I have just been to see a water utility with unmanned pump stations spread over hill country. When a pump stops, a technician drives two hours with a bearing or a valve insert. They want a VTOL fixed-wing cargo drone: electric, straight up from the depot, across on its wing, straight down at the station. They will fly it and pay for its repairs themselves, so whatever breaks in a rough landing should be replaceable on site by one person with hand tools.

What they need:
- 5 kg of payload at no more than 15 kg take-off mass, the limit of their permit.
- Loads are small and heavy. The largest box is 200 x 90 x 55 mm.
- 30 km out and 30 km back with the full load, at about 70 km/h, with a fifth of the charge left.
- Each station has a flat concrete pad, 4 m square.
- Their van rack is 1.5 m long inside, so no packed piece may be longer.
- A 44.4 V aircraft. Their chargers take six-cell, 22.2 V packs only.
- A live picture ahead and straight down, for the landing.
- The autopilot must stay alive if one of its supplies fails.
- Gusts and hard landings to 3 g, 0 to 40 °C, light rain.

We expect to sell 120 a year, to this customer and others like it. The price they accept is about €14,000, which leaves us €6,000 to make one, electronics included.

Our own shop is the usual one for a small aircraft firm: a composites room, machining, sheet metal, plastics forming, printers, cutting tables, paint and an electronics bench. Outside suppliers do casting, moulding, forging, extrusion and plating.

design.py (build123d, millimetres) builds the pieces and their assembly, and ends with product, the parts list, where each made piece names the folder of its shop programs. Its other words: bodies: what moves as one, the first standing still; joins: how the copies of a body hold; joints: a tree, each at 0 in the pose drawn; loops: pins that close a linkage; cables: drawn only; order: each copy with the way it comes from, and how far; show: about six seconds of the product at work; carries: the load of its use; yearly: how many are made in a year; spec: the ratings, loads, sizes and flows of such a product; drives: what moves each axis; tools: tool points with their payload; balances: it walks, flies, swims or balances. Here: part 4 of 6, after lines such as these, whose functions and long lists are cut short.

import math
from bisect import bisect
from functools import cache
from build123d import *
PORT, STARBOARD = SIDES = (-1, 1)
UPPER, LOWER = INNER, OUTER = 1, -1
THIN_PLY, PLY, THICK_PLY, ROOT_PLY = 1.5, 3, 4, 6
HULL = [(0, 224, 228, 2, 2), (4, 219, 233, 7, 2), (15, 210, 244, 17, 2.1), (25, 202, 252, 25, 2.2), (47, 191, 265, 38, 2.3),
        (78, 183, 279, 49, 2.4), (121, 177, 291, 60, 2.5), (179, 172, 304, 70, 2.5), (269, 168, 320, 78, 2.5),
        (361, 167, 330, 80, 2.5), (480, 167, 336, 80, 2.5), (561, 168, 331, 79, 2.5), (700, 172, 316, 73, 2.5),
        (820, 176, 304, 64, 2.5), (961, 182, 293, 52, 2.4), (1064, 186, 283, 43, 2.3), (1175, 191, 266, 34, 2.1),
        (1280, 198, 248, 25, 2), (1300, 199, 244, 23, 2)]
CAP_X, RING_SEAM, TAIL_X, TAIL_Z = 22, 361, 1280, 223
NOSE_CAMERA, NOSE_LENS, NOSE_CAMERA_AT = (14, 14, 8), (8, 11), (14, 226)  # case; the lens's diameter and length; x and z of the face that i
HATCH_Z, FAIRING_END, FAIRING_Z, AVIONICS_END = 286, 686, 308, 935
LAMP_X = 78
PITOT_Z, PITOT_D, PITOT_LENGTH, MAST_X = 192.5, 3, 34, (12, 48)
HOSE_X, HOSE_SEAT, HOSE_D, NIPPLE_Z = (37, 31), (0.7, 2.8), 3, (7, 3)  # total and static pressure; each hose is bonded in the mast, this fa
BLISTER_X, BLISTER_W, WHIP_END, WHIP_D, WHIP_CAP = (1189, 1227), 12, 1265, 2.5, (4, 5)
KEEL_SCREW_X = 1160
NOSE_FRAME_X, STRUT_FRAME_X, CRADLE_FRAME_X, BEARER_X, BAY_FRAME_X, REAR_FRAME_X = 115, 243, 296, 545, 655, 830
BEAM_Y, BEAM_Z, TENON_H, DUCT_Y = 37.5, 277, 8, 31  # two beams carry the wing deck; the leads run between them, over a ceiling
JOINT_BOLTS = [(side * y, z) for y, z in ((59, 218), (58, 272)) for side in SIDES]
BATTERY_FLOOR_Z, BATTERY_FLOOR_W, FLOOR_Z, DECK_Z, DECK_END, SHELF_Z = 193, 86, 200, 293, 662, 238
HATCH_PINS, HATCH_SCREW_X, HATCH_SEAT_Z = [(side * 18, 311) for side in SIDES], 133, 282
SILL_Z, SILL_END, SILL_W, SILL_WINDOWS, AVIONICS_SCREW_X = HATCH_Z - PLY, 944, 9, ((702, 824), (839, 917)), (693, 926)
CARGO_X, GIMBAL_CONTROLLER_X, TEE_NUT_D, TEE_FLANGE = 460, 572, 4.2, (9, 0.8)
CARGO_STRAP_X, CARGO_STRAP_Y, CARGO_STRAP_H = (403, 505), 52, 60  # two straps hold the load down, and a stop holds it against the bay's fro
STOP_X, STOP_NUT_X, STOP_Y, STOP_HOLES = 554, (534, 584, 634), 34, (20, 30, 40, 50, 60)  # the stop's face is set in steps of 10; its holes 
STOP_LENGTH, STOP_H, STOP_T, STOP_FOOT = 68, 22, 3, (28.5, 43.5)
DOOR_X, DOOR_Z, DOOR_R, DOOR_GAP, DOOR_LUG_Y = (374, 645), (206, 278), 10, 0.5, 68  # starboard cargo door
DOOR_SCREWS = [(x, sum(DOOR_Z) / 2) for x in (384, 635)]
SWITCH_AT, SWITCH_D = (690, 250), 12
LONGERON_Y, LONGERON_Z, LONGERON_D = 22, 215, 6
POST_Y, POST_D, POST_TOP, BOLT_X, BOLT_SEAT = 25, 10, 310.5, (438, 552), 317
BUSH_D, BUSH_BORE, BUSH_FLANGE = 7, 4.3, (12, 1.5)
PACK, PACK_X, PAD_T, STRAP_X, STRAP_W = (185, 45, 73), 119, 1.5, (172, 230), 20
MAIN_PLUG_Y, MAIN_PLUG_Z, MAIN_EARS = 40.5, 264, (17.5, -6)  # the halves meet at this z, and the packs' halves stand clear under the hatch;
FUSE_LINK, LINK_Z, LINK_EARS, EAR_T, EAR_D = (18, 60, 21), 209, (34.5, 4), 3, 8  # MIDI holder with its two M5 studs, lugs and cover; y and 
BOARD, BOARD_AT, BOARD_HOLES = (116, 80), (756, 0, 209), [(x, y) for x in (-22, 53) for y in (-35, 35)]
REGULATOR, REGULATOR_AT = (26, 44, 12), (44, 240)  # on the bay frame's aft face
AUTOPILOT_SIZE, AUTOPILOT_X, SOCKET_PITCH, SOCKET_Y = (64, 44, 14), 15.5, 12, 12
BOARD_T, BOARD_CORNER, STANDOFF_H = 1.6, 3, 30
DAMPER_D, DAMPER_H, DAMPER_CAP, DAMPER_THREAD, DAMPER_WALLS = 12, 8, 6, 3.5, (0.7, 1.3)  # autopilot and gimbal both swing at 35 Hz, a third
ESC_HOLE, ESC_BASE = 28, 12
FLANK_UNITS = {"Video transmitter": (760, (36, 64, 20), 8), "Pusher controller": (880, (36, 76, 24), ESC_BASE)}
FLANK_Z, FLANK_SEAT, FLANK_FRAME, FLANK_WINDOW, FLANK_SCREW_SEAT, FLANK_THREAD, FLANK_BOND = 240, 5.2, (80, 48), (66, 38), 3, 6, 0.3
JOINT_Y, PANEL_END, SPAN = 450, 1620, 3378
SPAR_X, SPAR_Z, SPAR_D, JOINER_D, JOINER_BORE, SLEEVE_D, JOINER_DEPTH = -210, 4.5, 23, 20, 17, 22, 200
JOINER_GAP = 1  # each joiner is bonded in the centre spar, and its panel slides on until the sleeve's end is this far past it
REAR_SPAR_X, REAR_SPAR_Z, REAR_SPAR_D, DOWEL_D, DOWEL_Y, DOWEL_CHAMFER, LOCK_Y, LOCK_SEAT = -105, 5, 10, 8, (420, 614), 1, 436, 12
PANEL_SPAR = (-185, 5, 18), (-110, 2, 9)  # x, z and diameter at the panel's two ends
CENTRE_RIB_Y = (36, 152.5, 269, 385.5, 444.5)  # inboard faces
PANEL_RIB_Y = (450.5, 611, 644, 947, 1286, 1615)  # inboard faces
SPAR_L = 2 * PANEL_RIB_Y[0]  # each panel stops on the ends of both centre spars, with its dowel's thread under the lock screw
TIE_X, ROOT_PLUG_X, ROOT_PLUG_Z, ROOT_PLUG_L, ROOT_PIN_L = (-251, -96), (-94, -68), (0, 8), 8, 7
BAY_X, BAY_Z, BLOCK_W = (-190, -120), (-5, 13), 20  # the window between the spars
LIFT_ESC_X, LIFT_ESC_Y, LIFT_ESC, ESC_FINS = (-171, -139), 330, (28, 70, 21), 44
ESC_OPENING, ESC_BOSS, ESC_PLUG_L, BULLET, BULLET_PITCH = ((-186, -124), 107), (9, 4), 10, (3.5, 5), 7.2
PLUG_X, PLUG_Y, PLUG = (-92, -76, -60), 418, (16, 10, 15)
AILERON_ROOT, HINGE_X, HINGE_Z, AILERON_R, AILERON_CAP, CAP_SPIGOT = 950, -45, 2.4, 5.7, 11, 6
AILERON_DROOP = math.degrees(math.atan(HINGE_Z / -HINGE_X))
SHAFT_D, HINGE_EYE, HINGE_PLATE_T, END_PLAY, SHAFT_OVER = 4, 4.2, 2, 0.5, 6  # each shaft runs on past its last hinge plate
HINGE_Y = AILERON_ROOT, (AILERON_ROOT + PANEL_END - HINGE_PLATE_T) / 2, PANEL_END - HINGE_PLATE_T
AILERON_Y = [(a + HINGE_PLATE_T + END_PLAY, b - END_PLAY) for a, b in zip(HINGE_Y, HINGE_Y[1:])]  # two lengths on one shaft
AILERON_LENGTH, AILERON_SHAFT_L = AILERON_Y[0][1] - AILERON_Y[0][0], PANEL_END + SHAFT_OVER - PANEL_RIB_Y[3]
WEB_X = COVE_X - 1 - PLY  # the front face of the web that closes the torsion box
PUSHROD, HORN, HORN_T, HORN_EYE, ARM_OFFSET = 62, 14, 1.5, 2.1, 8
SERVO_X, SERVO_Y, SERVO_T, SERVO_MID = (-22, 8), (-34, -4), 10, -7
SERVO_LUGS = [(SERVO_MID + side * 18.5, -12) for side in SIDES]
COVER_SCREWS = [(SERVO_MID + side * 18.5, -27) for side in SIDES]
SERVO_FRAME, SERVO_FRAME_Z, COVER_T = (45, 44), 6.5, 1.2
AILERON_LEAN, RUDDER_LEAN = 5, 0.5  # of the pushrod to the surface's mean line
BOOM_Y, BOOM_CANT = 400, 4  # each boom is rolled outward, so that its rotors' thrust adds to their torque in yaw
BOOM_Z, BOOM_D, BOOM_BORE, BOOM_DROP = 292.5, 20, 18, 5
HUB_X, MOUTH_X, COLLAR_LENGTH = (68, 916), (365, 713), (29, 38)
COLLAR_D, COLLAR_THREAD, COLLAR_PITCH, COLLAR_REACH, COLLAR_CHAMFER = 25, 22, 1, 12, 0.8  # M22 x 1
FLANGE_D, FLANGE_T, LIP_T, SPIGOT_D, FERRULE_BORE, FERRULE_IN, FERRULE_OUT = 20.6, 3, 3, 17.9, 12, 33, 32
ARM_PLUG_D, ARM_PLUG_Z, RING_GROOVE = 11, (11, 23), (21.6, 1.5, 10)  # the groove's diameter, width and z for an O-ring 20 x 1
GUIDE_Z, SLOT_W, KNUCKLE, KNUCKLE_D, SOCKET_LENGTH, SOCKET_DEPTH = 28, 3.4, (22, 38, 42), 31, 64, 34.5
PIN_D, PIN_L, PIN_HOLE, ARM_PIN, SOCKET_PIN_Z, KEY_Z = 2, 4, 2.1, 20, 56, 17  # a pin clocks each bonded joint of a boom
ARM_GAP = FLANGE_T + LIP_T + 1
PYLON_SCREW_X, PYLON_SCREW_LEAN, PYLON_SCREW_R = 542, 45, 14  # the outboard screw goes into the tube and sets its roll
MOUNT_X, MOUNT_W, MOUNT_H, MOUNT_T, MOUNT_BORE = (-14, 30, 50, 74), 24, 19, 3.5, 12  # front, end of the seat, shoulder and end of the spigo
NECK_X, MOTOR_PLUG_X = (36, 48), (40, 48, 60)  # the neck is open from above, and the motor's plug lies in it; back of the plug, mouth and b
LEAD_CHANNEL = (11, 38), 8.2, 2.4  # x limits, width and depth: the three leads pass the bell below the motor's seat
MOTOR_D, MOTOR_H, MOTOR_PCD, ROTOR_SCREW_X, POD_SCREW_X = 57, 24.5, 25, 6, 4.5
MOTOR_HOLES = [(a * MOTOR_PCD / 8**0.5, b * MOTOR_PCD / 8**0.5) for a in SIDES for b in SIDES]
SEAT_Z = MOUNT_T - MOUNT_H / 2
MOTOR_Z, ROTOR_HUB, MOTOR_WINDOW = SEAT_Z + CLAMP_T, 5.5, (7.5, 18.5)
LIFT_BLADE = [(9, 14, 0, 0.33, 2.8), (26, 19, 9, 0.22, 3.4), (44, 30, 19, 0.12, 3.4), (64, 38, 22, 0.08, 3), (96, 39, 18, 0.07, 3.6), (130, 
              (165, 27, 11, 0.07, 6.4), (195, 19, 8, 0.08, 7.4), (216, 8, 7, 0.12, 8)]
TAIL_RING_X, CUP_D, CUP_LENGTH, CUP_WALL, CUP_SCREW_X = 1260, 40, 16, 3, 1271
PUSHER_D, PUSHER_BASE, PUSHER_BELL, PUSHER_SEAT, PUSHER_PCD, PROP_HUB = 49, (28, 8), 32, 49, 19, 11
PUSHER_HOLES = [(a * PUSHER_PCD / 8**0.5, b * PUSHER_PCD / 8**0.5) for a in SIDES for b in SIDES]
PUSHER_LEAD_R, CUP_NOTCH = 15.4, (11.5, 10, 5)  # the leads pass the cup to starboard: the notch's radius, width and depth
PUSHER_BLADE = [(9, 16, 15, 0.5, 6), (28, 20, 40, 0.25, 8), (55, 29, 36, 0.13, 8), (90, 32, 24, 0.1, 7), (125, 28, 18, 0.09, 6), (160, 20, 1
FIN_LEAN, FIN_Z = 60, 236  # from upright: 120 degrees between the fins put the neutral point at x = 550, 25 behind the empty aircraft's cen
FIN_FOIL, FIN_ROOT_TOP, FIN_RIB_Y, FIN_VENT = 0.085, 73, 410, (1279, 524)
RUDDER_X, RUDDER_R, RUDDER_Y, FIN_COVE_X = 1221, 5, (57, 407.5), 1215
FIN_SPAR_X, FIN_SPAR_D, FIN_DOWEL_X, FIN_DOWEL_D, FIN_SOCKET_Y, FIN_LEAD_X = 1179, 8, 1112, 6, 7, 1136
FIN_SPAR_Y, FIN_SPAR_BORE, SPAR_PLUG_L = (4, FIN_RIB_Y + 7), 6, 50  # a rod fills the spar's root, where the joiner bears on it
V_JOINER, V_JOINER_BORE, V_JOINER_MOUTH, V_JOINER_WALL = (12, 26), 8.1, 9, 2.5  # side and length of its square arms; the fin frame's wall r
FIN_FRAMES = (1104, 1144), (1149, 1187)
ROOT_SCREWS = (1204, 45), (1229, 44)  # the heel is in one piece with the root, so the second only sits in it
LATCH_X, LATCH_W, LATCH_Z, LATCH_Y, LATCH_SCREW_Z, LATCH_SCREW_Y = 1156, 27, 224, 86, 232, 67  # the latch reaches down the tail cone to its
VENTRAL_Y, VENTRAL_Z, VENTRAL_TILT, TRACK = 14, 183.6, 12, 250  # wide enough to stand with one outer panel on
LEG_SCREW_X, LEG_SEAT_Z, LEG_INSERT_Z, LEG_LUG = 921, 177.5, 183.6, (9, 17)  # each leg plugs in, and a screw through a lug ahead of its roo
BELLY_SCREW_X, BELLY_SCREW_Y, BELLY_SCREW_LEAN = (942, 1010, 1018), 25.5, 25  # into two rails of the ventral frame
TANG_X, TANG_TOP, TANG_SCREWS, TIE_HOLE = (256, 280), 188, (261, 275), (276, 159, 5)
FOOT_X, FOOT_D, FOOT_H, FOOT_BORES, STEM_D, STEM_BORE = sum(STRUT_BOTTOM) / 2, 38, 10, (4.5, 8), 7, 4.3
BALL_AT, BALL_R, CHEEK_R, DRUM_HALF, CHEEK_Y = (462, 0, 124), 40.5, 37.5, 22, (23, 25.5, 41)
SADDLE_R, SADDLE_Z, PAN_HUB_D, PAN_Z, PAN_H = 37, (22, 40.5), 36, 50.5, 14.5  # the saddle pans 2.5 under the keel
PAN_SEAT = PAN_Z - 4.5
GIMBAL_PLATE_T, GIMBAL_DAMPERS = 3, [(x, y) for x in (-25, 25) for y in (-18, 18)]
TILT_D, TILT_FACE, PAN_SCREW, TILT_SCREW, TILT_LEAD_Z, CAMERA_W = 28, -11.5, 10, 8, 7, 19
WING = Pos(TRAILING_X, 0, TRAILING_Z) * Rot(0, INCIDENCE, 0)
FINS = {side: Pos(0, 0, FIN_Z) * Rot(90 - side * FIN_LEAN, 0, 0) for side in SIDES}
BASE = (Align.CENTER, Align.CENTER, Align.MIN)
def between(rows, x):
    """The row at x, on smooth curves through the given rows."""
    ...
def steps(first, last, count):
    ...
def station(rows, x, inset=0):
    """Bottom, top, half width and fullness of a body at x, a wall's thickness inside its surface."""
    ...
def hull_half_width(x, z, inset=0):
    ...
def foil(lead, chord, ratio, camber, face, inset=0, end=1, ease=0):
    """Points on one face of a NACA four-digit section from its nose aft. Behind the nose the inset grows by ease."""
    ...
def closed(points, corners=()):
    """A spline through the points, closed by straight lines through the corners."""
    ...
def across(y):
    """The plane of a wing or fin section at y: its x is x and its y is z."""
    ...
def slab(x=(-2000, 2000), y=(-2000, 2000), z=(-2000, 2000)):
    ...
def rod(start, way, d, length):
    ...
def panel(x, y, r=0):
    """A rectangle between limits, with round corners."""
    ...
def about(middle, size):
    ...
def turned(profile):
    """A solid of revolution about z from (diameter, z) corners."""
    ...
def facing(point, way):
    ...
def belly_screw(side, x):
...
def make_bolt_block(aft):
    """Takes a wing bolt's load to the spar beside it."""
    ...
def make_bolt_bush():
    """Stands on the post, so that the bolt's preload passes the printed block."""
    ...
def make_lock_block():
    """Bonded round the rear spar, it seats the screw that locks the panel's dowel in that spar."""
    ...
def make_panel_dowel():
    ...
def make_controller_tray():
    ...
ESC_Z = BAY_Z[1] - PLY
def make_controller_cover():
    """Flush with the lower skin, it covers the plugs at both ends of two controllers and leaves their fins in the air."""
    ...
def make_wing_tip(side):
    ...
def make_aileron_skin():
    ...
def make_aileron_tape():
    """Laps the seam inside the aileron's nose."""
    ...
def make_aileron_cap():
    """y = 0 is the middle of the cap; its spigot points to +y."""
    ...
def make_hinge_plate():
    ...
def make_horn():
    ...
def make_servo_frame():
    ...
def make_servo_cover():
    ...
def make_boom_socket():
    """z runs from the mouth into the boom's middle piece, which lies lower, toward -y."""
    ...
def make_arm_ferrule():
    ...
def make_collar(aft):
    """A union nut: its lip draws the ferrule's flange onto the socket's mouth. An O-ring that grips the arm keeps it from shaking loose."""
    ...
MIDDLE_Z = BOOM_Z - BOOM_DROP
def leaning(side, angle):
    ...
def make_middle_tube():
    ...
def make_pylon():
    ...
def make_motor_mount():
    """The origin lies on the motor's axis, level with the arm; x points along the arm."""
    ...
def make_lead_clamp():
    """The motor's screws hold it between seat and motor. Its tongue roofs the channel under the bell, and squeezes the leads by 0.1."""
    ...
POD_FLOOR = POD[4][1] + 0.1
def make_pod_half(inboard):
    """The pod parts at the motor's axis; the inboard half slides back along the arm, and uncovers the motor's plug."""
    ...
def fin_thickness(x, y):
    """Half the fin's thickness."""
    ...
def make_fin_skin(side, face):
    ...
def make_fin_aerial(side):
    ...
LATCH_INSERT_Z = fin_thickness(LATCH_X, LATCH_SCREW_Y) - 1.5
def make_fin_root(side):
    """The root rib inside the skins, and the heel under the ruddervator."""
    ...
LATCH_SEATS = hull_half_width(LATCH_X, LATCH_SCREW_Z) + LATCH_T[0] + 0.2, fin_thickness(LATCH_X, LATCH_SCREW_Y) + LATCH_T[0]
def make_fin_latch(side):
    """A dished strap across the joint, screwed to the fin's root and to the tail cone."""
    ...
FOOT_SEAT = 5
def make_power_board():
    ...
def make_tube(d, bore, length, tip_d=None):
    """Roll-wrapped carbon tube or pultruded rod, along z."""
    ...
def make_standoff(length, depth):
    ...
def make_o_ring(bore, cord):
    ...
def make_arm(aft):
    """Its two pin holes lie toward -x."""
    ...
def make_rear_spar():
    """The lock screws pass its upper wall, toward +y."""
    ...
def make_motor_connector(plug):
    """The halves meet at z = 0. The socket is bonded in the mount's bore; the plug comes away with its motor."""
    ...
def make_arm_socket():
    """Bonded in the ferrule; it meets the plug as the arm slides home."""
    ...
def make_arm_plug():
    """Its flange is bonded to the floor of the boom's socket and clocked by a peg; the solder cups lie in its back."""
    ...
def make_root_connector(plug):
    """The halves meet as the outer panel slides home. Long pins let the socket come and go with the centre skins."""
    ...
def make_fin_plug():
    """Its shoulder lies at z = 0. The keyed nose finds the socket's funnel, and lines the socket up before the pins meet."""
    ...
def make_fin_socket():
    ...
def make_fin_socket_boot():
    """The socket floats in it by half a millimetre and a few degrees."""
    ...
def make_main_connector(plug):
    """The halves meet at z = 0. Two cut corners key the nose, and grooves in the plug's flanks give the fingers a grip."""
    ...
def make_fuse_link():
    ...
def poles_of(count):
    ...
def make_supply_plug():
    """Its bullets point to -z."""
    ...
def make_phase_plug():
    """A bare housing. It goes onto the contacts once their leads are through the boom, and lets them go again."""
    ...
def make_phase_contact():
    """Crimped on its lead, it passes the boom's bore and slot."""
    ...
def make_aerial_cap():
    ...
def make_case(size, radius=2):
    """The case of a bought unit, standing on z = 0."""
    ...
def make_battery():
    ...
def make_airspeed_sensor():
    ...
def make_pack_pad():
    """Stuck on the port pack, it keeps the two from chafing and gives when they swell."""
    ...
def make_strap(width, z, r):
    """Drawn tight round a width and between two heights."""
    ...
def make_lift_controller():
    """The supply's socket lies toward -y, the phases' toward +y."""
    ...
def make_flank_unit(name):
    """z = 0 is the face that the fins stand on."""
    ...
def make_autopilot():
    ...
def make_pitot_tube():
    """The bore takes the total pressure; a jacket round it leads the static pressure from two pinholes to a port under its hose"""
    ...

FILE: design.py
def make_hose(static):
    x, z = HOSE_X[static], SHELF_Z - NIPPLE_Z[static]
    start = x, 0, PITOT_Z + HOSE_SEAT[static]
    with BuildPart() as part:
        with BuildLine() as path:
            FilletPolyline(start, (x, 0, z), (NOSE_FRAME_X - 36, 0, z), radius=12 + 4 * static)
        with BuildSketch(Plane(start)):
            Circle(HOSE_D / 2)
            Circle(HOSE_D / 4, mode=Mode.SUBTRACT)
        sweep(path=path.line)
    return part.part


def make_damper(wall):
    """A hollow ball between two metal caps. Its thin wall bends, where a solid mount would have to be squeezed."""
    with BuildPart() as part:
        with BuildSketch(Plane.XZ):
            with Locations((0, DAMPER_H / 2)):
                SlotOverall(DAMPER_D, DAMPER_D - DAMPER_CAP)
                Rectangle(DAMPER_CAP, DAMPER_H)
                SlotOverall(DAMPER_D - 2 * wall, DAMPER_D - DAMPER_CAP - 2 * wall, mode=Mode.SUBTRACT)
            add(panel((0, DAMPER_D), (0, DAMPER_H)), mode=Mode.INTERSECT)
        revolve(axis=Axis.Z)
        add([rod((0, 0, 0), (0, 0, -1), 3, 4), rod((0, 0, DAMPER_H), (0, 0, -1), 4.5, DAMPER_THREAD)])
        add(rod((0, 0, DAMPER_H), (0, 0, -1), 3, DAMPER_THREAD), mode=Mode.SUBTRACT)
    return part.part


def make_switch():
    with BuildPart() as part:
        add(turned([(0, -20), (SWITCH_D, -20), (SWITCH_D, 0), (SWITCH_D + 2, 0), (SWITCH_D + 1, 1.2), (8, 1.2), (8, 2), (0, 2)]))
    return part.part


def make_lamp():
    with BuildPart() as part:
        add(turned([(0, 0), (5.8, 0), (5.8, 1), (5, 1), (5, 6.1), (4.3, 7.4), (2.5, 8.3), (0, 8.6)]))
        Box(3, 0.5, 4, align=(Align.CENTER, Align.CENTER, Align.MAX))
    return part.part


def make_motor_base(foot, holes, tower, outlet=0):
    """An outrunner's foot and bearing tube, about its 6 mm shaft. outlet: the radius at which its leads leave toward -z; without one they leave by a window in the foot."""
    with BuildPart() as part:
        Cylinder(foot[0] / 2, foot[1], align=BASE)
        Cylinder(7, tower, align=BASE)
        with Locations(*holes):
            Cylinder(3, 6, align=BASE)
            Cylinder(1.5, 6, align=BASE, mode=Mode.SUBTRACT)
        if outlet:
            add(slab((foot[0] / 2 - 2, outlet + 2), (-4.5, 4.5), (1, foot[1] - 1)))
        else:
            extrude(panel(MOTOR_WINDOW, about(0, LEAD_CHANNEL[1] + 0.4), 1), amount=foot[1], dir=(0, 0, 1), mode=Mode.SUBTRACT)
        Hole(3.02)
    return part.part


def make_motor_windings(d, low, high, teeth):
    with BuildPart() as part:
        with BuildSketch(Plane.XY.offset(low + 2.2)):
            Circle(d / 2 - 8)
            with PolarLocations(d / 2 - 5, teeth):
                Rectangle(9.6, 2.4)
            Circle(7, mode=Mode.SUBTRACT)
        extrude(amount=high - low - 3.2)
        with BuildSketch(Plane.XY.offset(low)):
            with PolarLocations(d / 2 - 4.6, teeth):
                Rectangle(6, math.pi * (d - 15.2) / teeth - 0.8)
        extrude(amount=high - low)
    return part.part


def bell_features(d, magnets, top, poles):
    """Magnets inside a bell, and the windows in its end."""
    with BuildPart() as ring:
        with BuildSketch(Plane.XY.offset(magnets[0])):
            with PolarLocations(d / 2 - 2.2, poles):
                Rectangle(1.8, math.pi * d / poles - 2.6)
        extrude(amount=magnets[1] - magnets[0])
    windows = [Rot(0, 0, 60 * k) * rod((d * 0.27, 0, top - 5), (0, 0, 1), d * 0.15, 6) for k in range(6)]
    return ring.part, windows


def make_lift_bell():
    magnets, windows = bell_features(MOTOR_D, (5, 17.5), MOTOR_H, 22)
    with BuildPart() as part:
        add(turned([(0, 0.5), (6, 0.5), (6, 19), (18, 19), (18, MOTOR_H - 2), (40, MOTOR_H - 2), (MOTOR_D - 3.4, 17.6), (MOTOR_D - 3.4, 4), (MOTOR_D, 4), (MOTOR_D, 18),
                    (42, MOTOR_H), (4, MOTOR_H), (4, MOTOR_H + 4), (0, MOTOR_H + 4)]))
        add(magnets)
        add([*windows, *(rod((side * ROTOR_SCREW_X, 0, MOTOR_H), (0, 0, -1), 3, 5.2) for side in SIDES)], mode=Mode.SUBTRACT)
    return part.part


PUSHER_STUD = PUSHER_SEAT + PROP_HUB + 12

def make_pusher_bell():
    low = PUSHER_BASE[1] + 0.5
    top = low + PUSHER_BELL
    magnets, windows = bell_features(PUSHER_D, (13, 35), top, 14)
    with BuildPart() as part:
        add(turned([(0, 0.5), (6, 0.5), (6, top - 3), (PUSHER_D - 3.4, top - 3), (PUSHER_D - 3.4, low + 1.5), (30, low + 1.5), (30, low), (PUSHER_D - 6, low), (PUSHER_D, low + 3), (PUSHER_D, top - 4),
                    (PUSHER_D - 9, top), (20, top), (13, top + 2), (10, top + 2), (10, top + 5), (14, PUSHER_SEAT), (8, PUSHER_SEAT), (8, PUSHER_STUD), (0, PUSHER_STUD)]))
        add(magnets)
        add(windows, mode=Mode.SUBTRACT)
    return part.part


def make_propeller(rows, hub, bore, hand, screws=(), thrust=1):
    """Two blades along x on a hub that stands on z = 0. Turning about z with the sign of hand, it thrusts along z with the sign of thrust."""
    def section(r):
        chord, angle, ratio, height = between(rows, r)
        upper, lower = [[(x * chord / 100, thrust * z * chord / 100) for x, z in foil(-50, 100, ratio, 0.015, face)] for face in (UPPER, LOWER)]
        return Plane.YZ.offset(r) * (Pos(0, height) * Rot(0, 0, -thrust * angle) * closed(upper[:0:-1] + lower))

    blade = Solid.make_loft([section(r) for r in steps(rows[0][0], rows[-1][0], 13)])
    with BuildPart() as part:
        Cylinder(hub[0] / 2, hub[1], align=BASE)
        add([blade, Rot(0, 0, 180) * blade])
        Hole(bore / 2)
        for x in screws:
            add([rod((x, 0, -5), (0, 0, 1), 3.2, 20), rod((x, 0, hub[1]), (0, 0, 1), 6.2, 5)], mode=Mode.SUBTRACT)
        if hand > 0:
            mirror(about=Plane.XZ, mode=Mode.REPLACE)
    return part.part


def make_servo_case():
    with BuildPart() as part:
        add(slab(SERVO_X, SERVO_Y, about(0, SERVO_T)))
        chamfer(edges().filter_by(Axis.Y), 0.8)
        add(slab(about(SERVO_MID, 42), about(SERVO_LUGS[0][1], 8), (-1, 1)))
        with Locations(*SERVO_LUGS):
            Hole(1.2)
        add(rod((0, SERVO_Y[1], 0), (0, -1, 0), 5.04, 8), mode=Mode.SUBTRACT)
    return part.part


def make_servo_arm():
    with BuildPart() as part:
        with BuildSketch(Plane.XZ):
            Circle(4)
            with Locations((0, HORN / 2)):
                SlotCenterToCenter(HORN, 5, 90)
            with Locations((0, HORN)):
                Circle(1.05, mode=Mode.SUBTRACT)
        extrude(amount=HORN_T / 2, both=True)
        add([rod((0, 0, 0), (0, -1, 0), 8, -SERVO_Y[1] - 0.1), rod((0, 0, 0), (0, -1, 0), 5, 7.9 - SERVO_Y[1])])
    return part.part


CLEVIS_THREAD = 10, 18


def make_clevis():
    """The pin lies along y through the origin; the rod enters from +x."""
    with BuildPart() as part:
        with BuildSketch(Plane.XZ):
            with Locations((4.5, 0)):
                SlotOverall(14, 4.6)
            Circle(1, mode=Mode.SUBTRACT)
        extrude(amount=3, both=True)
        add(rod((9, 0, 0), (1, 0, 0), 4.2, CLEVIS_THREAD[1] - 9))
        add([slab((-5, 8.5), about(0, HORN_T + 0.3)), rod((CLEVIS_THREAD[0], 0, 0), (1, 0, 0), 2, 10)], mode=Mode.SUBTRACT)
    return part.part


def make_gimbal_stator(d, height, screw, spacing):
    with BuildPart() as part:
        Cylinder(d / 2, 4.2, align=BASE)
        Cylinder(d / 2 - 3, height - 4.6, align=BASE)
        Hole(4.02)
        with Locations((-spacing, 0), (spacing, 0)):
            Cylinder(screw / 2, 4.2, align=BASE, mode=Mode.SUBTRACT)
    return part.part


def make_gimbal_rotor(d, height, screw, spacing):
    with BuildPart() as part:
        add(turned([(6, 0.3), (8, 0.3), (8, height - 4.5), (d - 5, height - 4.5), (d - 5, 4.5), (d, 4.5), (d, height), (6, height)]))
        add([rod((side * spacing, 0, height), (0, 0, -1), screw, 4.3) for side in SIDES], mode=Mode.SUBTRACT)
    return part.part


def make_nose_camera():
    """z = 0 is the face that its lens stands on; the lens points to -z."""
    with BuildPart() as part:
        add(make_case(NOSE_CAMERA, 1))
        add(rod((0, 0, 0), (0, 0, -1), *NOSE_LENS))
    return part.part


def make_camera():
    with BuildPart() as part:
        add(slab((-8, 20), about(0, CAMERA_W), about(0, CAMERA_W)))
        add(rod((-8, 0, 0), (-1, 0, 0), 16, 26))
    return part.part


# ================================================================ where the copies lie; port comes before starboard

DOWN, FORE, AFT, UP = (0, 0, -1), (-1, 0, 0), (1, 0, 0), (0, 0, 1)
NAME = {PORT: "Port", STARBOARD: "Starboard"}
BALL = Pos(BALL_AT)
THRUST = Plane((TAIL_X, 0, TAIL_Z), x_dir=(0, 1, 0), z_dir=AFT).location
BOARD_PLACE = Pos(BOARD_AT)
STACK = [BOARD_PLACE * Pos(x, y) for x, y in BOARD_HOLES]
TRAY_Z = BOARD_T + STANDOFF_H + DAMPER_H
AUTOPILOT = BOARD_PLACE * Pos(AUTOPILOT_X, 0, TRAY_Z + PLY)
RADIO_Z = SILL_Z - 14
SWITCH = facing((SWITCH_AT[0], hull_half_width(*SWITCH_AT) + 0.45, SWITCH_AT[1]), (0, 1, 0))
GIMBAL_PLATE = BALL * Pos(0, 0, PAN_Z + PAN_H)
PAN_MOTOR = GIMBAL_PLATE * Rot(180, 0, 90)
TILT_MOTOR = BALL * Pos(0, -CHEEK_Y[0], 0) * Rot(-90, 0, 0)
TILT_H = CHEEK_Y[0] + TILT_FACE
ARMS = [(side, aft) for side in SIDES for aft in (0, 1)]
BOOMS = {side: Pos(0, side * BOOM_Y, MIDDLE_Z) * Rot(-side * BOOM_CANT, 0, 0) for side in SIDES}
SOCKETS = [BOOMS[side] * Plane((MOUTH_X[aft], 0, BOOM_DROP), x_dir=(0, 1 - 2 * aft, 0), z_dir=FORE if aft else AFT).location for side, aft in ARMS]
PODS = [BOOMS[side] * Pos(HUB_X[aft], 0, BOOM_DROP) * Rot(0, 0, 180 * aft) for side, aft in ARMS]
MOTORS = [pod * Pos(0, 0, MOTOR_Z) for pod in PODS]
ARM_LENGTH = [abs(hub - mouth) - ARM_GAP - MOUNT_X[2] for hub, mouth in zip(HUB_X, MOUTH_X)]
LIFT_ESCS = [WING * Pos(x, side * LIFT_ESC_Y, ESC_Z) * Rot(180, 0, 180 * (side == STARBOARD)) for side in SIDES for x in LIFT_ESC_X]
SUPPLY_PLUGS, PHASE_PLUGS = [[esc * Plane((0, way * LIFT_ESC[1] / 2, ESC_BASE / 2), x_dir=AFT, z_dir=(0, way, 0)).location for esc in LIFT_ESCS] for way in SIDES]
FIN_PLUGS = [fin * FIN_PLUG_PLACE for fin in FINS.values()]
FIN_SPARS = [fin * facing((FIN_SPAR_X, FIN_SPAR_Y[0], 0), (0, 1, 0)) for fin in FINS.values()]
MOTOR_PLUGS = [pod * Plane.YZ.offset(MOTOR_PLUG_X[1]).location for pod in PODS]
MAIN_PLUGS = [Pos(RING_SEAM - PLY, side * MAIN_PLUG_Y, MAIN_PLUG_Z) for side in SIDES]
PACK_TOP, WALL_X = BATTERY_FLOOR_Z + THICK_PLY + PACK[2], BAY_FRAME_X + PLY
STOP = Pos(STOP_X, 0, FLOOR_Z + PLY)
WHIP_LENGTH = WHIP_END - BLISTER_X[1] + 12
TRANSMITTER, PUSHER_ESC = map(flank_seat, FLANK_UNITS)
TIE_Y = POST_Y - BLOCK_W / 2 - PLY, BOOM_Y + BLOCK_W / 2
ROOT_PLUGS = [WING * Plane((sum(ROOT_PLUG_X) / 2, side * JOINT_Y, sum(ROOT_PLUG_Z) / 2), x_dir=AFT, z_dir=(0, side, 0)).location for side in SIDES]
PANEL_SPAR_ENDS = [Vector(panel_spar_at(y)[0], y, panel_spar_at(y)[1]) for y in (JOINT_Y + 1.2, PANEL_END + 2.5)]


def upright(x):
    return Plane.YZ.offset(x).location


def rib_place(frame, side, y, thick=PLY):
    """A plate across the span, from its inboard face at y outward."""
    return frame * across(side * y + thick * (side == STARBOARD)).location


def web_place(frame, side, x):
    """A plate along the span, from x aft."""
    return frame * Plane((x + PLY * (side == PORT), 0, 0), x_dir=(0, side, 0), z_dir=(side, 0, 0)).location


def spanwise(frame, side, x, y, z):
    return frame * facing((x, side * y, z), (0, side, 0))


def aileron_place(side, y):
    return WING * Pos(HINGE_X, side * y, HINGE_Z) * Rot(0, AILERON_DROOP, 0)


# Each control surface: its hinge at the horn with z toward the pushrod, the pushrod's lean, and whether the servo lies toward +y
CONTROLS = [(aileron_place(side, AILERON_ROOT + ARM_OFFSET) * Rot(180, 0, 0), AILERON_LEAN, side == PORT) for side in SIDES]
CONTROLS += [(FINS[side] * Pos(RUDDER_X, FIN_ROOT_TOP + ARM_OFFSET, 0) * Rot(180 * (side == PORT), 0, 0), RUDDER_LEAN, side == STARBOARD) for side in SIDES]
SERVOS = [hinge * Rot(0, lean, 0) * Pos(-PUSHROD, 0, 0) for hinge, lean, _ in CONTROLS]
SERVO_FRAMES = [servo * Pos(2 * SERVO_MID * turn, 0, 0) * Rot(0, 0, 180 * turn) for servo, (*_, turn) in zip(SERVOS, CONTROLS)]
SERVO_ARMS = [servo * Rot(0, -lean, 0) for servo, (_, lean, _) in zip(SERVOS, CONTROLS)]
PUSHRODS = [arm * Pos(0, 0, HORN) * Rot(0, lean, 0) for arm, (_, lean, _) in zip(SERVO_ARMS, CONTROLS)]
CLEVISES = [place for link in PUSHRODS for place in (link, link * Pos(PUSHROD, 0, 0) * Rot(0, 0, 180))]
LATCH_SCREWS = [place for side in SIDES for place in (facing((LATCH_X, side * LATCH_SEATS[0], LATCH_SCREW_Z), (0, side, 0)),
                                                     FINS[side] * facing((LATCH_X, LATCH_SCREW_Y, -side * LATCH_SEATS[1]), (0, 0, -side)))]
KEEL_SCREW = facing((KEEL_SCREW_X, 0, station(HULL, KEEL_SCREW_X)[0] - 0.15), DOWN)

# Fasteners: z points to where each comes from
AT = {
    "Joint washer": [facing((RING_SEAM + way * PLY, y, z), (way, 0, 0)) for way in SIDES for y, z in JOINT_BOLTS],
    "Joint bolt": [facing((RING_SEAM - PLY - 0.8, y, z), FORE) for y, z in JOINT_BOLTS],
    "Joint nut": [facing((RING_SEAM + PLY + 0.8, y, z), AFT) for y, z in JOINT_BOLTS],
    "Tee nut": [*(esc * facing((0, side * ESC_HOLE, -PLY), DOWN) for esc in LIFT_ESCS for side in SIDES),
                *(post * facing((0, 0, FLOOR_Z - BOARD_AT[2]), DOWN) for post in STACK), *(facing((x, 0, SILL_Z), DOWN) for x in AVIONICS_SCREW_X),
                *(facing((RING_SEAM, y, z), AFT) for y, z in POWER_SCREWS), *(facing((x, side * STOP_Y, FLOOR_Z), DOWN) for x in STOP_NUT_X for side in SIDES)],
    "Power screw": [facing((RING_SEAM - PLY - EAR_T, y, z), FORE) for y, z in POWER_SCREWS],
    "Stop screw": [Pos(STOP_NUT_X[1], side * STOP_Y, FLOOR_Z + PLY + STOP_T) for side in SIDES],
    "Damper screw": [*(post * Pos(0, 0, TRAY_Z + PLY) for post in STACK), *(Pos(BALL_AT[0] + x, y, FLOOR_Z + PLY) for x, y in GIMBAL_DAMPERS)],
    "Controller screw": [unit * Pos(0, side * ESC_HOLE, FLANK_SCREW_SEAT) for unit in (TRANSMITTER, PUSHER_ESC) for side in SIDES],
    "Lift controller screw": [esc * Pos(0, side * ESC_HOLE, ESC_BASE + ESC_BOSS[1]) for esc in LIFT_ESCS for side in SIDES],
    "Pan stator screw": [GIMBAL_PLATE * Pos(0, side * PAN_SCREW, GIMBAL_PLATE_T) for side in SIDES],
    "Pan rotor screw": [BALL * facing((0, side * PAN_SCREW, PAN_SEAT), DOWN) for side in SIDES],
    "Tilt stator screw": [BALL * facing((side * TILT_SCREW, -CHEEK_Y[1], 0), (0, -1, 0)) for side in SIDES],
    "Tilt rotor screw": [BALL * facing((side * TILT_SCREW, TILT_FACE + 1.9, 0), (0, 1, 0)) for side in SIDES],
    "Strut screw": [Pos(x, 0, BATTERY_FLOOR_Z) for x in TANG_SCREWS],
    "Foot screw": [facing((FOOT_X, 0, FOOT_SEAT), DOWN)],
    "Door screw": [facing((x, DOOR_LUG_Y + 5, z), (0, 1, 0)) for x, z in DOOR_SCREWS],
    "Hatch screw": [Pos(HATCH_SCREW_X, 0, HATCH_SEAT_Z + 5), *(Pos(x, 0, HATCH_Z + 5) for x in AVIONICS_SCREW_X)],
    "Hatch pin": [facing((HATCH_RIB_X, y, z), AFT) for y, z in HATCH_PINS],
    "Wing bolt": [Pos(x, y, BOLT_SEAT) for y in (-POST_Y, POST_Y, -BOOM_Y, BOOM_Y) for x in BOLT_X],
    "Pylon insert": [Pos(x, side * BOOM_Y, POST_TOP) for side in SIDES for x in BOLT_X],
    "Pylon screw": [facing(Vector(PYLON_SCREW_X, side * BOOM_Y, MIDDLE_Z) + out * PYLON_SCREW_R, out) for side in SIDES for out in [leaning(side, PYLON_SCREW_LEAN)]],
    "Boom pin": [pin for socket, pod in zip(SOCKETS, PODS) for r in [BOOM_D / 2 - PIN_L] for pin in (
        socket * facing((0, -BOOM_DROP - r, SOCKET_PIN_Z), (0, -1, 0)), socket * facing((0, SPIGOT_D / 2 - PIN_L, KEY_Z), (0, 1, 0)),
        socket * facing((0, -r, -ARM_GAP - ARM_PIN), (0, -1, 0)), pod * facing((MOUNT_X[2] + ARM_PIN, 0, -r), DOWN))],
    "Belly screw": [facing(seat + out * 0.25, out) for side in SIDES for seat, out in (belly_screw(side, x) for x in BELLY_SCREW_X)],
    "Leg screw": [facing((LEG_SCREW_X, side * VENTRAL_Y, LEG_SEAT_Z), DOWN) for side in SIDES],
    "Lock screw": [WING * Pos(REAR_SPAR_X, side * LOCK_Y, LOCK_SEAT) for side in SIDES],
    "Guide screw": [socket * facing((side * (COLLAR_THREAD / 2 + 0.1), 0, GUIDE_Z), (side, 0, 0)) for socket in SOCKETS for side in SIDES],
    "Motor screw": [pod * facing((x, y, -MOUNT_H / 2 + 0.04), DOWN) for pod in PODS for x, y in MOTOR_HOLES],
    "Pod screw": [pod * facing((side * POD_SCREW_X, 0, POD_FLOOR), DOWN) for pod in PODS for side in SIDES],
    "Rotor screw": [motor * Pos(side * ROTOR_SCREW_X, 0, MOTOR_H + ROTOR_HUB) for motor in MOTORS for side in SIDES],
    "Pusher screw": [THRUST * facing((x, y, -CUP_WALL), DOWN) for x, y in PUSHER_HOLES],
    "Cup screw": [facing((CUP_SCREW_X, 0, TAIL_Z + face * CUP_SCREW_R), (0, 0, face)) for face in (UPPER, LOWER)],
    "Propeller washer": [THRUST * Pos(0, 0, PUSHER_SEAT + PROP_HUB)],
    "Propeller nut": [THRUST * Pos(0, 0, PUSHER_SEAT + PROP_HUB + 1.6)],
    "Servo screw": [frame * Pos(x, y, 1) for frame in SERVO_FRAMES for x, y in SERVO_LUGS],
    "Cover screw": [frame * Pos(x, y, SERVO_FRAME_Z + COVER_T) for frame in SERVO_FRAMES for x, y in COVER_SCREWS],
    "Clevis pin": [clevis * facing((0, -3, 0), (0, 1, 0)) for clevis in CLEVISES],
    "Clevis nut": [clevis * facing((CLEVIS_THREAD[1], 0, 0), AFT) for clevis in CLEVISES],
    "Root screw": [FINS[side] * facing((*ROOT_SCREWS[0], -side * (fin_thickness(*ROOT_SCREWS[0]) + 0.15)), (0, 0, -side)) for side in SIDES],
    "Heel screw": [FINS[side] * facing((*ROOT_SCREWS[1], -side * (fin_thickness(*ROOT_SCREWS[1]) + 0.17)), (0, 0, -side)) for side in SIDES],
    "Latch screw": LATCH_SCREWS,
    "Keel screw": [KEEL_SCREW],
    "Insert": [*(facing((x, DOOR_LUG_Y, z), (0, 1, 0)) for x, z in DOOR_SCREWS), Pos(HATCH_SCREW_X, 0, HATCH_SEAT_Z), facing((KEEL_SCREW_X, 0, KEEL_INSERT_Z), DOWN),
               *(facing((LATCH_X, side * LATCH_INSERT_Y, LATCH_SCREW_Z), (0, side, 0)) for side in SIDES),
               *(FINS[side] * facing((LATCH_X, LATCH_SCREW_Y, -side * LATCH_INSERT_Z), (0, 0, -side)) for side in SIDES),
               *(facing((LEG_SCREW_X, side * VENTRAL_Y, LEG_INSERT_Z), DOWN) for side in SIDES)],
}


def copies(piece, places):
    return [place * piece for place in places]


if __name__ == "__main__":
    assembly = Compound(children=[
        make_nose_shell(PORT),  # Port nose shell-1
        make_nose_shell(STARBOARD),  # Starboard nose shell-1
        make_body_shell(PORT),  # Port body shell-1
        make_body_shell(STARBOARD),  # Starboard body shell-1
        make_seam_tape("Nose keel tape"),  # Nose keel tape-1
        make_seam_tape("Front keel tape"),  # Front keel tape-1
        make_seam_tape("Middle keel tape"),  # Middle keel tape-1
        make_seam_tape("Tail keel tape"),  # Tail keel tape-1
        make_seam_tape("Rear keel tape"),  # Rear keel tape-1
        make_seam_tape("Tail crown tape"),  # Tail crown tape-1
        make_seam_tape("Rear crown tape"),  # Rear crown tape-1
        make_battery_hatch(),  # Battery hatch-1
        make_wing_fairing(),  # Wing fairing-1
        make_avionics_hatch(),  # Avionics hatch-1
        Pos(0, 0, HATCH_Z) * make_hatch_gasket(),  # Hatch gasket-1
        make_cargo_door(),  # Cargo door-1
        *copies(make_door_lug(), [Plane((x, DOOR_LUG_Y, z), x_dir=way, z_dir=(0, 1, 0)).location for (x, z), way in zip(DOOR_SCREWS, (AFT, FORE))]),  # Door lug
        make_nose_cap(),  # Nose cap-1
        upright(NOSE_CAMERA_AT[0]) * Pos(0, NOSE_CAMERA_AT[1]) * make_nose_camera(),  # Nose camera-1
        make_pitot_mast(),  # Pitot mast-1
        Plane((0, 0, PITOT_Z), x_dir=UP, z_dir=AFT).location * make_pitot_tube(),  # Pitot tube-1
        make_hose(False),  # Pitot hose-1
        make_hose(True),  # Static hose-1
        make_aerial_blister(),  # Aerial blister-1
        whip_place() * make_tube(WHIP_D, 0, WHIP_LENGTH),  # Belly aerial-1
        whip_place() * Pos(0, 0, WHIP_LENGTH - 2.9) * make_aerial_cap(),  # Aerial cap-1
        Pos(LAMP_X, 0, LAMP_Z) * make_lamp(),  # Status lamp-1
        make_lamp_holder(),  # Lamp holder-1
        SWITCH * make_switch(),  # Arming switch-1
        upright(NOSE_FRAME_X) * make_nose_frame(),  # Nose frame-1
        upright(STRUT_FRAME_X) * make_cradle_frame(STRUT_FRAME_X),  # Strut frame-1
        upright(CRADLE_FRAME_X) * make_cradle_frame(CRADLE_FRAME_X),  # Cradle frame-1
        upright(RING_SEAM - PLY) * make_joint_frame(False),  # Nose joint frame-1
        upright(RING_SEAM) * make_joint_frame(True),  # Body joint frame-1
        upright(BEARER_X) * make_floor_bearer(),  # Floor bearer-1
        upright(BAY_FRAME_X) * make_bay_frame(),  # Bay frame-1
        upright(REAR_FRAME_X) * make_rear_frame(),  # Rear frame-1
        Pos(0, 0, BATTERY_FLOOR_Z) * make_battery_floor(),  # Battery floor-1
        Pos(0, 0, SHELF_Z) * make_sensor_shelf(),  # Sensor shelf-1
        Pos(0, 0, FLOOR_Z) * make_cargo_floor(),  # Cargo floor-1
        *copies(make_strap(2 * CARGO_STRAP_Y, (FLOOR_Z, FLOOR_Z + PLY + CARGO_STRAP_H), 1), [Pos(x, 0, 0) for x in CARGO_STRAP_X]),  # Cargo strap
        STOP * make_cargo_stop(),  # Cargo stop-1
        Pos(0, 0, FLOOR_Z) * make_avionics_floor(),  # Avionics floor-1
        Pos(0, 0, DECK_Z) * make_wing_deck(),  # Wing deck-1
        *copies(make_deck_beam(), [across(side * BEAM_Y + ROOT_PLY / 2).location for side in SIDES]),  # Deck beam
        Pos(0, 0, BEAM_Z - THIN_PLY) * make_bay_ceiling(),  # Bay ceiling-1
        Pos(0, 0, SILL_Z) * make_avionics_sill(),  # Avionics sill-1
        *copies(make_wing_post(), [Pos(x, side * POST_Y, DECK_Z) for side in SIDES for x in BOLT_X]),  # Wing post
        upright(HATCH_RIB_X) * make_hatch_rib(),  # Hatch rib-1
        make_hatch_boss(),  # Hatch boss-1
        Pos(HATCH_SCREW_X, 0, HATCH_SEAT_Z) * make_hatch_post(),  # Hatch post-1
        make_strut_socket(),  # Strut socket-1
        *copies(make_tube(LONGERON_D, 4, FIN_FRAMES[1][1] - REAR_FRAME_X), [facing((REAR_FRAME_X, side * LONGERON_Y, LONGERON_Z), AFT) for side in SIDES]),  # Longeron
        make_ventral_frame(),  # Ventral frame-1
        make_fin_frame(False),  # Front fin frame-1
        make_fin_frame(True),  # Rear fin frame-1
        upright(FIN_SPAR_X - V_JOINER[0] / 2) * Pos(0, FIN_Z) * make_v_joiner(),  # Fin joiner-1
        make_tail_ring(),  # Tail ring-1

        *copies(make_battery(), [Pos(PACK_X, side * (PACK[1] + PAD_T) / 2, BATTERY_FLOOR_Z + THICK_PLY) for side in SIDES]),  # Battery
        Pos(PACK_X + PACK[0] / 2, PAD_T / 2, BATTERY_FLOOR_Z + THICK_PLY + PACK[2] / 2) * Rot(90, 0, 0) * make_pack_pad(),  # Pack pad-1
        *copies(make_strap(2 * PACK[1] + PAD_T + 0.1, (BATTERY_FLOOR_Z, PACK_TOP), 3), [Pos(x, 0, 0) for x in STRAP_X]),  # Battery strap
        Pos(RING_SEAM - PLY, 0, LINK_Z) * make_fuse_link(),  # Fuse link-1
        *copies(make_main_connector(False), MAIN_PLUGS),  # Main socket
        *copies(make_main_connector(True), MAIN_PLUGS),  # Main plug
        Pos(NOSE_FRAME_X - 21, 0, SHELF_Z + PLY) * make_case((36, 36, 12), 17),  # Satellite receiver-1
        Pos(NOSE_FRAME_X - 24, 0, SHELF_Z) * Rot(180, 0, 0) * make_airspeed_sensor(),  # Airspeed sensor-1
        BOARD_PLACE * make_power_board(),  # Power board-1
        *copies(make_standoff(BOARD_AT[2] - FLOOR_Z - PLY, 5), [post * Pos(0, 0, FLOOR_Z + PLY - BOARD_AT[2]) for post in STACK]),  # Board spacer
        *copies(make_standoff(STANDOFF_H, 6), [post * Pos(0, 0, BOARD_T) for post in STACK]),  # Standoff
        *copies(make_damper(DAMPER_WALLS[0]), [post * Pos(0, 0, BOARD_T + STANDOFF_H) for post in STACK]),  # Damper
        *copies(make_damper(DAMPER_WALLS[1]), [GIMBAL_PLATE * Pos(x, y, GIMBAL_PLATE_T) for x, y in GIMBAL_DAMPERS]),  # Gimbal damper
        BOARD_PLACE * Pos(0, 0, TRAY_Z) * make_autopilot_tray(),  # Autopilot tray-1
        AUTOPILOT * make_autopilot(),  # Autopilot-1
        upright(REAR_FRAME_X - 11) * Pos(0, RADIO_Z) * make_case((54, 26, 11)),  # Radio-1
        upright(WALL_X) * Pos(REGULATOR_AT) * make_case(REGULATOR),  # Servo regulator-1
        TRANSMITTER * make_flank_frame("Video transmitter"),  # Transmitter frame-1
        TRANSMITTER * make_flank_unit("Video transmitter"),  # Video transmitter-1
        facing((GIMBAL_CONTROLLER_X, 0, FLOOR_Z), DOWN) * make_case((36, 36, 7)),  # Gimbal controller-1
        PUSHER_ESC * make_flank_frame("Pusher controller"),  # Controller frame-1
        PUSHER_ESC * make_flank_unit("Pusher controller"),  # Pusher controller-1

        WING * make_centre_skin(UPPER),  # Centre upper skin-1
        WING * make_centre_skin(LOWER),  # Centre lower skin-1
        spanwise(WING, STARBOARD, SPAR_X, -SPAR_L / 2, SPAR_Z) * make_tube(SPAR_D, JOINER_D, SPAR_L),  # Centre spar-1
        WING * Plane((REAR_SPAR_X, -SPAR_L / 2, REAR_SPAR_Z), x_dir=FORE, z_dir=(0, 1, 0)).location * make_rear_spar(),  # Rear spar-1
        *copies(make_centre_rib(), [rib_place(WING, side, y) for y in CENTRE_RIB_Y for side in SIDES]),  # Centre rib
        *copies(make_core(*centre_core()), [WING * Pos(0, y, 0) for a, b in zip(CENTRE_RIB_Y, CENTRE_RIB_Y[1:-1]) for y in (-b, a + PLY)]),  # Centre core
        *copies(make_spar_tie(), [rib_place(WING, side, y) for y in TIE_Y for side in SIDES]),  # Spar tie
        *copies(make_bolt_block(False), [Pos(0, side * y, 0) for y in (POST_Y, BOOM_Y) for side in SIDES]),  # Front bolt block
        *copies(make_bolt_block(True), [Pos(0, side * y, 0) for y in (POST_Y, BOOM_Y) for side in SIDES]),  # Rear bolt block
        *copies(make_bolt_bush(), [bolt * facing((0, 0, -BUSH_FLANGE[1]), DOWN) for bolt in AT["Wing bolt"]]),  # Bolt bush
        *copies(make_lock_block(), [WING * Pos(0, side * LOCK_Y, 0) for side in SIDES]),  # Lock block
        *copies(make_controller_tray(), [WING * Pos(0, side * LIFT_ESC_Y, BAY_Z[1] - PLY * (side == STARBOARD)) * Rot(180 * (side == PORT), 0, 0) for side in SIDES]),  # Controller tray
        *copies(make_lift_controller(), LIFT_ESCS),  # Lift controller
        *copies(make_supply_plug(), SUPPLY_PLUGS),  # Supply plug
        *copies(make_phase_plug(), PHASE_PLUGS),  # Phase plug

        *copies(make_phase_contact(), [plug * Pos(x, 0, 0) for plug in PHASE_PLUGS for x in poles_of(3)]),  # Phase contact
        *copies(make_controller_cover(), [WING * Pos(0, side * LIFT_ESC_Y, 0) for side in SIDES]),  # Controller cover
        *copies(make_case(PLUG), [WING * Pos(x, side * PLUG_Y, 1 - PLUG[2]) for side in SIDES for x in PLUG_X[::2]]),  # Green plug
        *copies(make_case(PLUG), [WING * Pos(PLUG_X[1], side * PLUG_Y, 1 - PLUG[2]) for side in SIDES]),  # Red plug
        *copies(make_root_connector(False), ROOT_PLUGS),  # Root socket
        *copies(make_root_connector(True), ROOT_PLUGS),  # Root plug

        WING * make_panel_skin(PORT, UPPER),  # Port upper skin-1
        WING * make_panel_skin(PORT, LOWER),  # Port lower skin-1
        WING * make_panel_skin(STARBOARD, UPPER),  # Starboard upper skin-1
        WING * make_panel_skin(STARBOARD, LOWER),  # Starboard lower skin-1
        WING * make_wing_tip(PORT),  # Port wing tip-1
        WING * make_wing_tip(STARBOARD),  # Starboard wing tip-1
        *copies(make_tube(PANEL_SPAR[0][2], PANEL_SPAR[0][2] - 3, (PANEL_SPAR_ENDS[1] - PANEL_SPAR_ENDS[0]).length, PANEL_SPAR[1][2]),
                [WING * facing(a, b - a) for side in SIDES for a, b in [[Vector(p.X, side * p.Y, p.Z) for p in PANEL_SPAR_ENDS]]]),  # Panel spar
        *copies(make_tube(SLEEVE_D, JOINER_D, JOINER_DEPTH - 0.5), [spanwise(WING, side, SPAR_X, PANEL_RIB_Y[0], SPAR_Z) for side in SIDES]),  # Joiner sleeve
        *copies(make_tube(JOINER_D - 0.1, JOINER_BORE, 2 * JOINER_DEPTH), [spanwise(WING, side, SPAR_X, JOINT_Y - JOINER_DEPTH - JOINER_GAP, SPAR_Z) for side in SIDES]),  # Joiner
        *copies(make_panel_dowel(), [WING * Plane((REAR_SPAR_X, side * DOWEL_Y[0], REAR_SPAR_Z), x_dir=AFT, z_dir=(0, side, 0)).location for side in SIDES]),  # Panel dowel
        *copies(make_panel_rib(0), [rib_place(WING, side, PANEL_RIB_Y[0], ROOT_PLY) for side in SIDES]),  # Panel rib A
        *copies(make_panel_rib(1), [rib_place(WING, side, PANEL_RIB_Y[1]) for side in SIDES]),  # Panel rib B
        *copies(make_panel_rib(2), [rib_place(WING, side, PANEL_RIB_Y[2], ROOT_PLY) for side in SIDES]),  # Panel rib C
        *copies(make_panel_rib(3), [rib_place(WING, side, PANEL_RIB_Y[3]) for side in SIDES]),  # Panel rib E
        *copies(make_panel_rib(4), [rib_place(WING, side, PANEL_RIB_Y[4]) for side in SIDES]),  # Panel rib G
        *copies(make_panel_rib(5), [rib_place(WING, side, PANEL_RIB_Y[5]) for side in SIDES]),  # Panel rib J
        WING * make_joiner_block(PORT),  # Port joiner block-1
        WING * make_joiner_block(STARBOARD),  # Starboard joiner block-1
        WING * make_core(*panel_core(PORT, "root core")),  # Port root core-1
        WING * make_core(*panel_core(STARBOARD, "root core")),  # Starboard root core-1
        WING * make_core(*panel_core(PORT, "inner core")),  # Port inner core-1
        WING * make_core(*panel_core(STARBOARD, "inner core")),  # Starboard inner core-1
        WING * make_core(*panel_core(PORT, "outer core")),  # Port outer core-1
        WING * make_core(*panel_core(STARBOARD, "outer core")),  # Starboard outer core-1
        WING * make_core(*panel_core(PORT, "tip core")),  # Port tip core-1
        WING * make_core(*panel_core(STARBOARD, "tip core")),  # Starboard tip core-1
        *copies(make_aileron_web(False), [web_place(WING, side, WEB_X) for side in SIDES]),  # Aileron web
        *copies(make_aileron_web(True), [web_place(WING, side, WEB_X) for side in SIDES]),  # Outer aileron web
        *copies(make_aileron_tape(), [aileron_place(side, sum(ends) / 2) for side in SIDES for ends in AILERON_Y]),  # Aileron tape
        *copies(make_aileron_skin(), [aileron_place(side, sum(ends) / 2) * Rot(turn, 0, 0) for side in SIDES for ends in AILERON_Y for turn in (0, 180)]),  # Aileron skin
        *copies(make_aileron_cap(), [aileron_place(side, y + way * AILERON_CAP / 2) * Rot(180 * (side != way), 0, 0) for side in SIDES for ends in AILERON_Y for y, way in zip(ends, (1, -1))]),  # Aileron cap
        *copies(make_tube(SHAFT_D, 0, AILERON_SHAFT_L), [spanwise(WING, side, HINGE_X, PANEL_RIB_Y[3], HINGE_Z) for side in SIDES]),  # Aileron shaft
        *copies(make_hinge_plate(), [*(rib_place(aileron_place(side, 0), side, y, HINGE_PLATE_T) for side in SIDES for y in HINGE_Y),
                                     *(rib_place(FINS[side] * Pos(RUDDER_X, 0, 0), STARBOARD, RUDDER_Y[1] + END_PLAY, HINGE_PLATE_T) for side in SIDES)]),  # Hinge plate

        *copies(make_servo_frame(), SERVO_FRAMES),  # Servo frame
        *copies(make_servo_cover(), [frame * Pos(0, 0, SERVO_FRAME_Z) for frame in SERVO_FRAMES]),  # Servo cover
        *copies(make_servo_case(), [servo * Rot(180 * turn, 0, 0) for servo, (*_, turn) in zip(SERVOS, CONTROLS)]),  # Servo
        *copies(make_servo_arm(), [arm * Rot(0, 0, 180 * turn) for arm, (*_, turn) in zip(SERVO_ARMS, CONTROLS)]),  # Servo arm
        *copies(make_horn(), [hinge * across(HORN_T / 2).location for hinge, *_ in CONTROLS]),  # Horn
        *copies(make_clevis(), CLEVISES),  # Clevis
        *copies(make_tube(2, 0, PUSHROD - 22), [link * facing((PUSHROD - 11, 0, 0), FORE) for link in PUSHRODS]),  # Pushrod

        *copies(make_middle_tube(), BOOMS.values()),  # Middle tube
        *copies(make_pylon(), [Pos(0, side * BOOM_Y, 0) for side in SIDES]),  # Pylon
        *copies(make_boom_socket(), SOCKETS),  # Boom socket
        *copies(make_arm_ferrule(), SOCKETS),  # Arm ferrule
        *copies(make_collar(False), SOCKETS[0::2]),  # Front collar
        *copies(make_collar(True), SOCKETS[1::2]),  # Rear collar
        *copies(make_o_ring(BOOM_D, 1), [socket * Pos(0, 0, -RING_GROOVE[2]) for socket in SOCKETS]),  # Collar ring
        *copies(make_arm_plug(), SOCKETS),  # Arm plug
        *copies(make_arm_socket(), SOCKETS),  # Arm socket
        *copies(make_arm(False), [pod * Plane((MOUNT_X[2], 0, 0), x_dir=UP, z_dir=AFT).location for pod in PODS[0::2]]),  # Front arm
        *copies(make_arm(True), [pod * Plane((MOUNT_X[2], 0, 0), x_dir=UP, z_dir=AFT).location for pod in PODS[1::2]]),  # Rear arm
        *copies(make_motor_mount(), PODS),  # Motor mount
        *copies(make_lead_clamp(), [pod * Pos(0, 0, SEAT_Z) for pod in PODS]),  # Lead clamp
        *copies(make_motor_connector(False), MOTOR_PLUGS),  # Motor socket
        *copies(make_motor_connector(True), MOTOR_PLUGS),  # Motor plug
        *copies(make_pod_half(True), PODS),  # Pod body
        *copies(make_pod_half(False), PODS),  # Pod tip
        *copies(make_motor_base((40, 3.5), MOTOR_HOLES, 18.9), MOTORS),  # Lift motor base
        *copies(make_motor_windings(50, 4, 18, 24), MOTORS),  # Lift motor windings
        *copies(make_lift_bell(), MOTORS),  # Lift motor bell
        *copies(make_propeller(LIFT_BLADE, (22, ROTOR_HUB), 4.05, -1, about(0, 2 * ROTOR_SCREW_X)), [MOTORS[k] * Pos(0, 0, MOTOR_H) for k in (0, 3)]),  # Clockwise rotor
        *copies(make_propeller(LIFT_BLADE, (22, ROTOR_HUB), 4.05, 1, about(0, 2 * ROTOR_SCREW_X)), [MOTORS[k] * Pos(0, 0, MOTOR_H) for k in (1, 2)]),  # Anticlockwise rotor

        THRUST * make_pusher_cup(),  # Pusher cup-1
        THRUST * make_motor_base(PUSHER_BASE, PUSHER_HOLES, 37.4, PUSHER_LEAD_R),  # Pusher motor base-1
        THRUST * make_motor_windings(41, 11.5, 36, 12),  # Pusher motor windings-1
        THRUST * make_pusher_bell(),  # Pusher motor bell-1
        THRUST * Pos(0, 0, PUSHER_SEAT) * make_propeller(PUSHER_BLADE, (24, PROP_HUB), 8.05, 1, thrust=-1),  # Pusher propeller-1

        FINS[PORT] * make_fin_skin(PORT, INNER),  # Port fin inner skin-1
        FINS[PORT] * make_fin_skin(PORT, OUTER),  # Port fin outer skin-1
        FINS[STARBOARD] * make_fin_skin(STARBOARD, INNER),  # Starboard fin inner skin-1
        FINS[STARBOARD] * make_fin_skin(STARBOARD, OUTER),  # Starboard fin outer skin-1
        FINS[PORT] * make_fin_root(PORT),  # Port fin root-1
        FINS[STARBOARD] * make_fin_root(STARBOARD),  # Starboard fin root-1
        FINS[PORT] * make_fin_aerial(PORT),  # Port fin aerial-1
        FINS[STARBOARD] * make_fin_aerial(STARBOARD),  # Starboard fin aerial-1
        make_fin_latch(PORT),  # Port fin latch-1
        make_fin_latch(STARBOARD),  # Starboard fin latch-1
        *copies(make_fin_plug(), FIN_PLUGS),  # Fin plug
        *copies(make_fin_socket(), FIN_PLUGS),  # Fin socket
        *copies(make_fin_socket_boot(), FIN_PLUGS),  # Fin socket boot
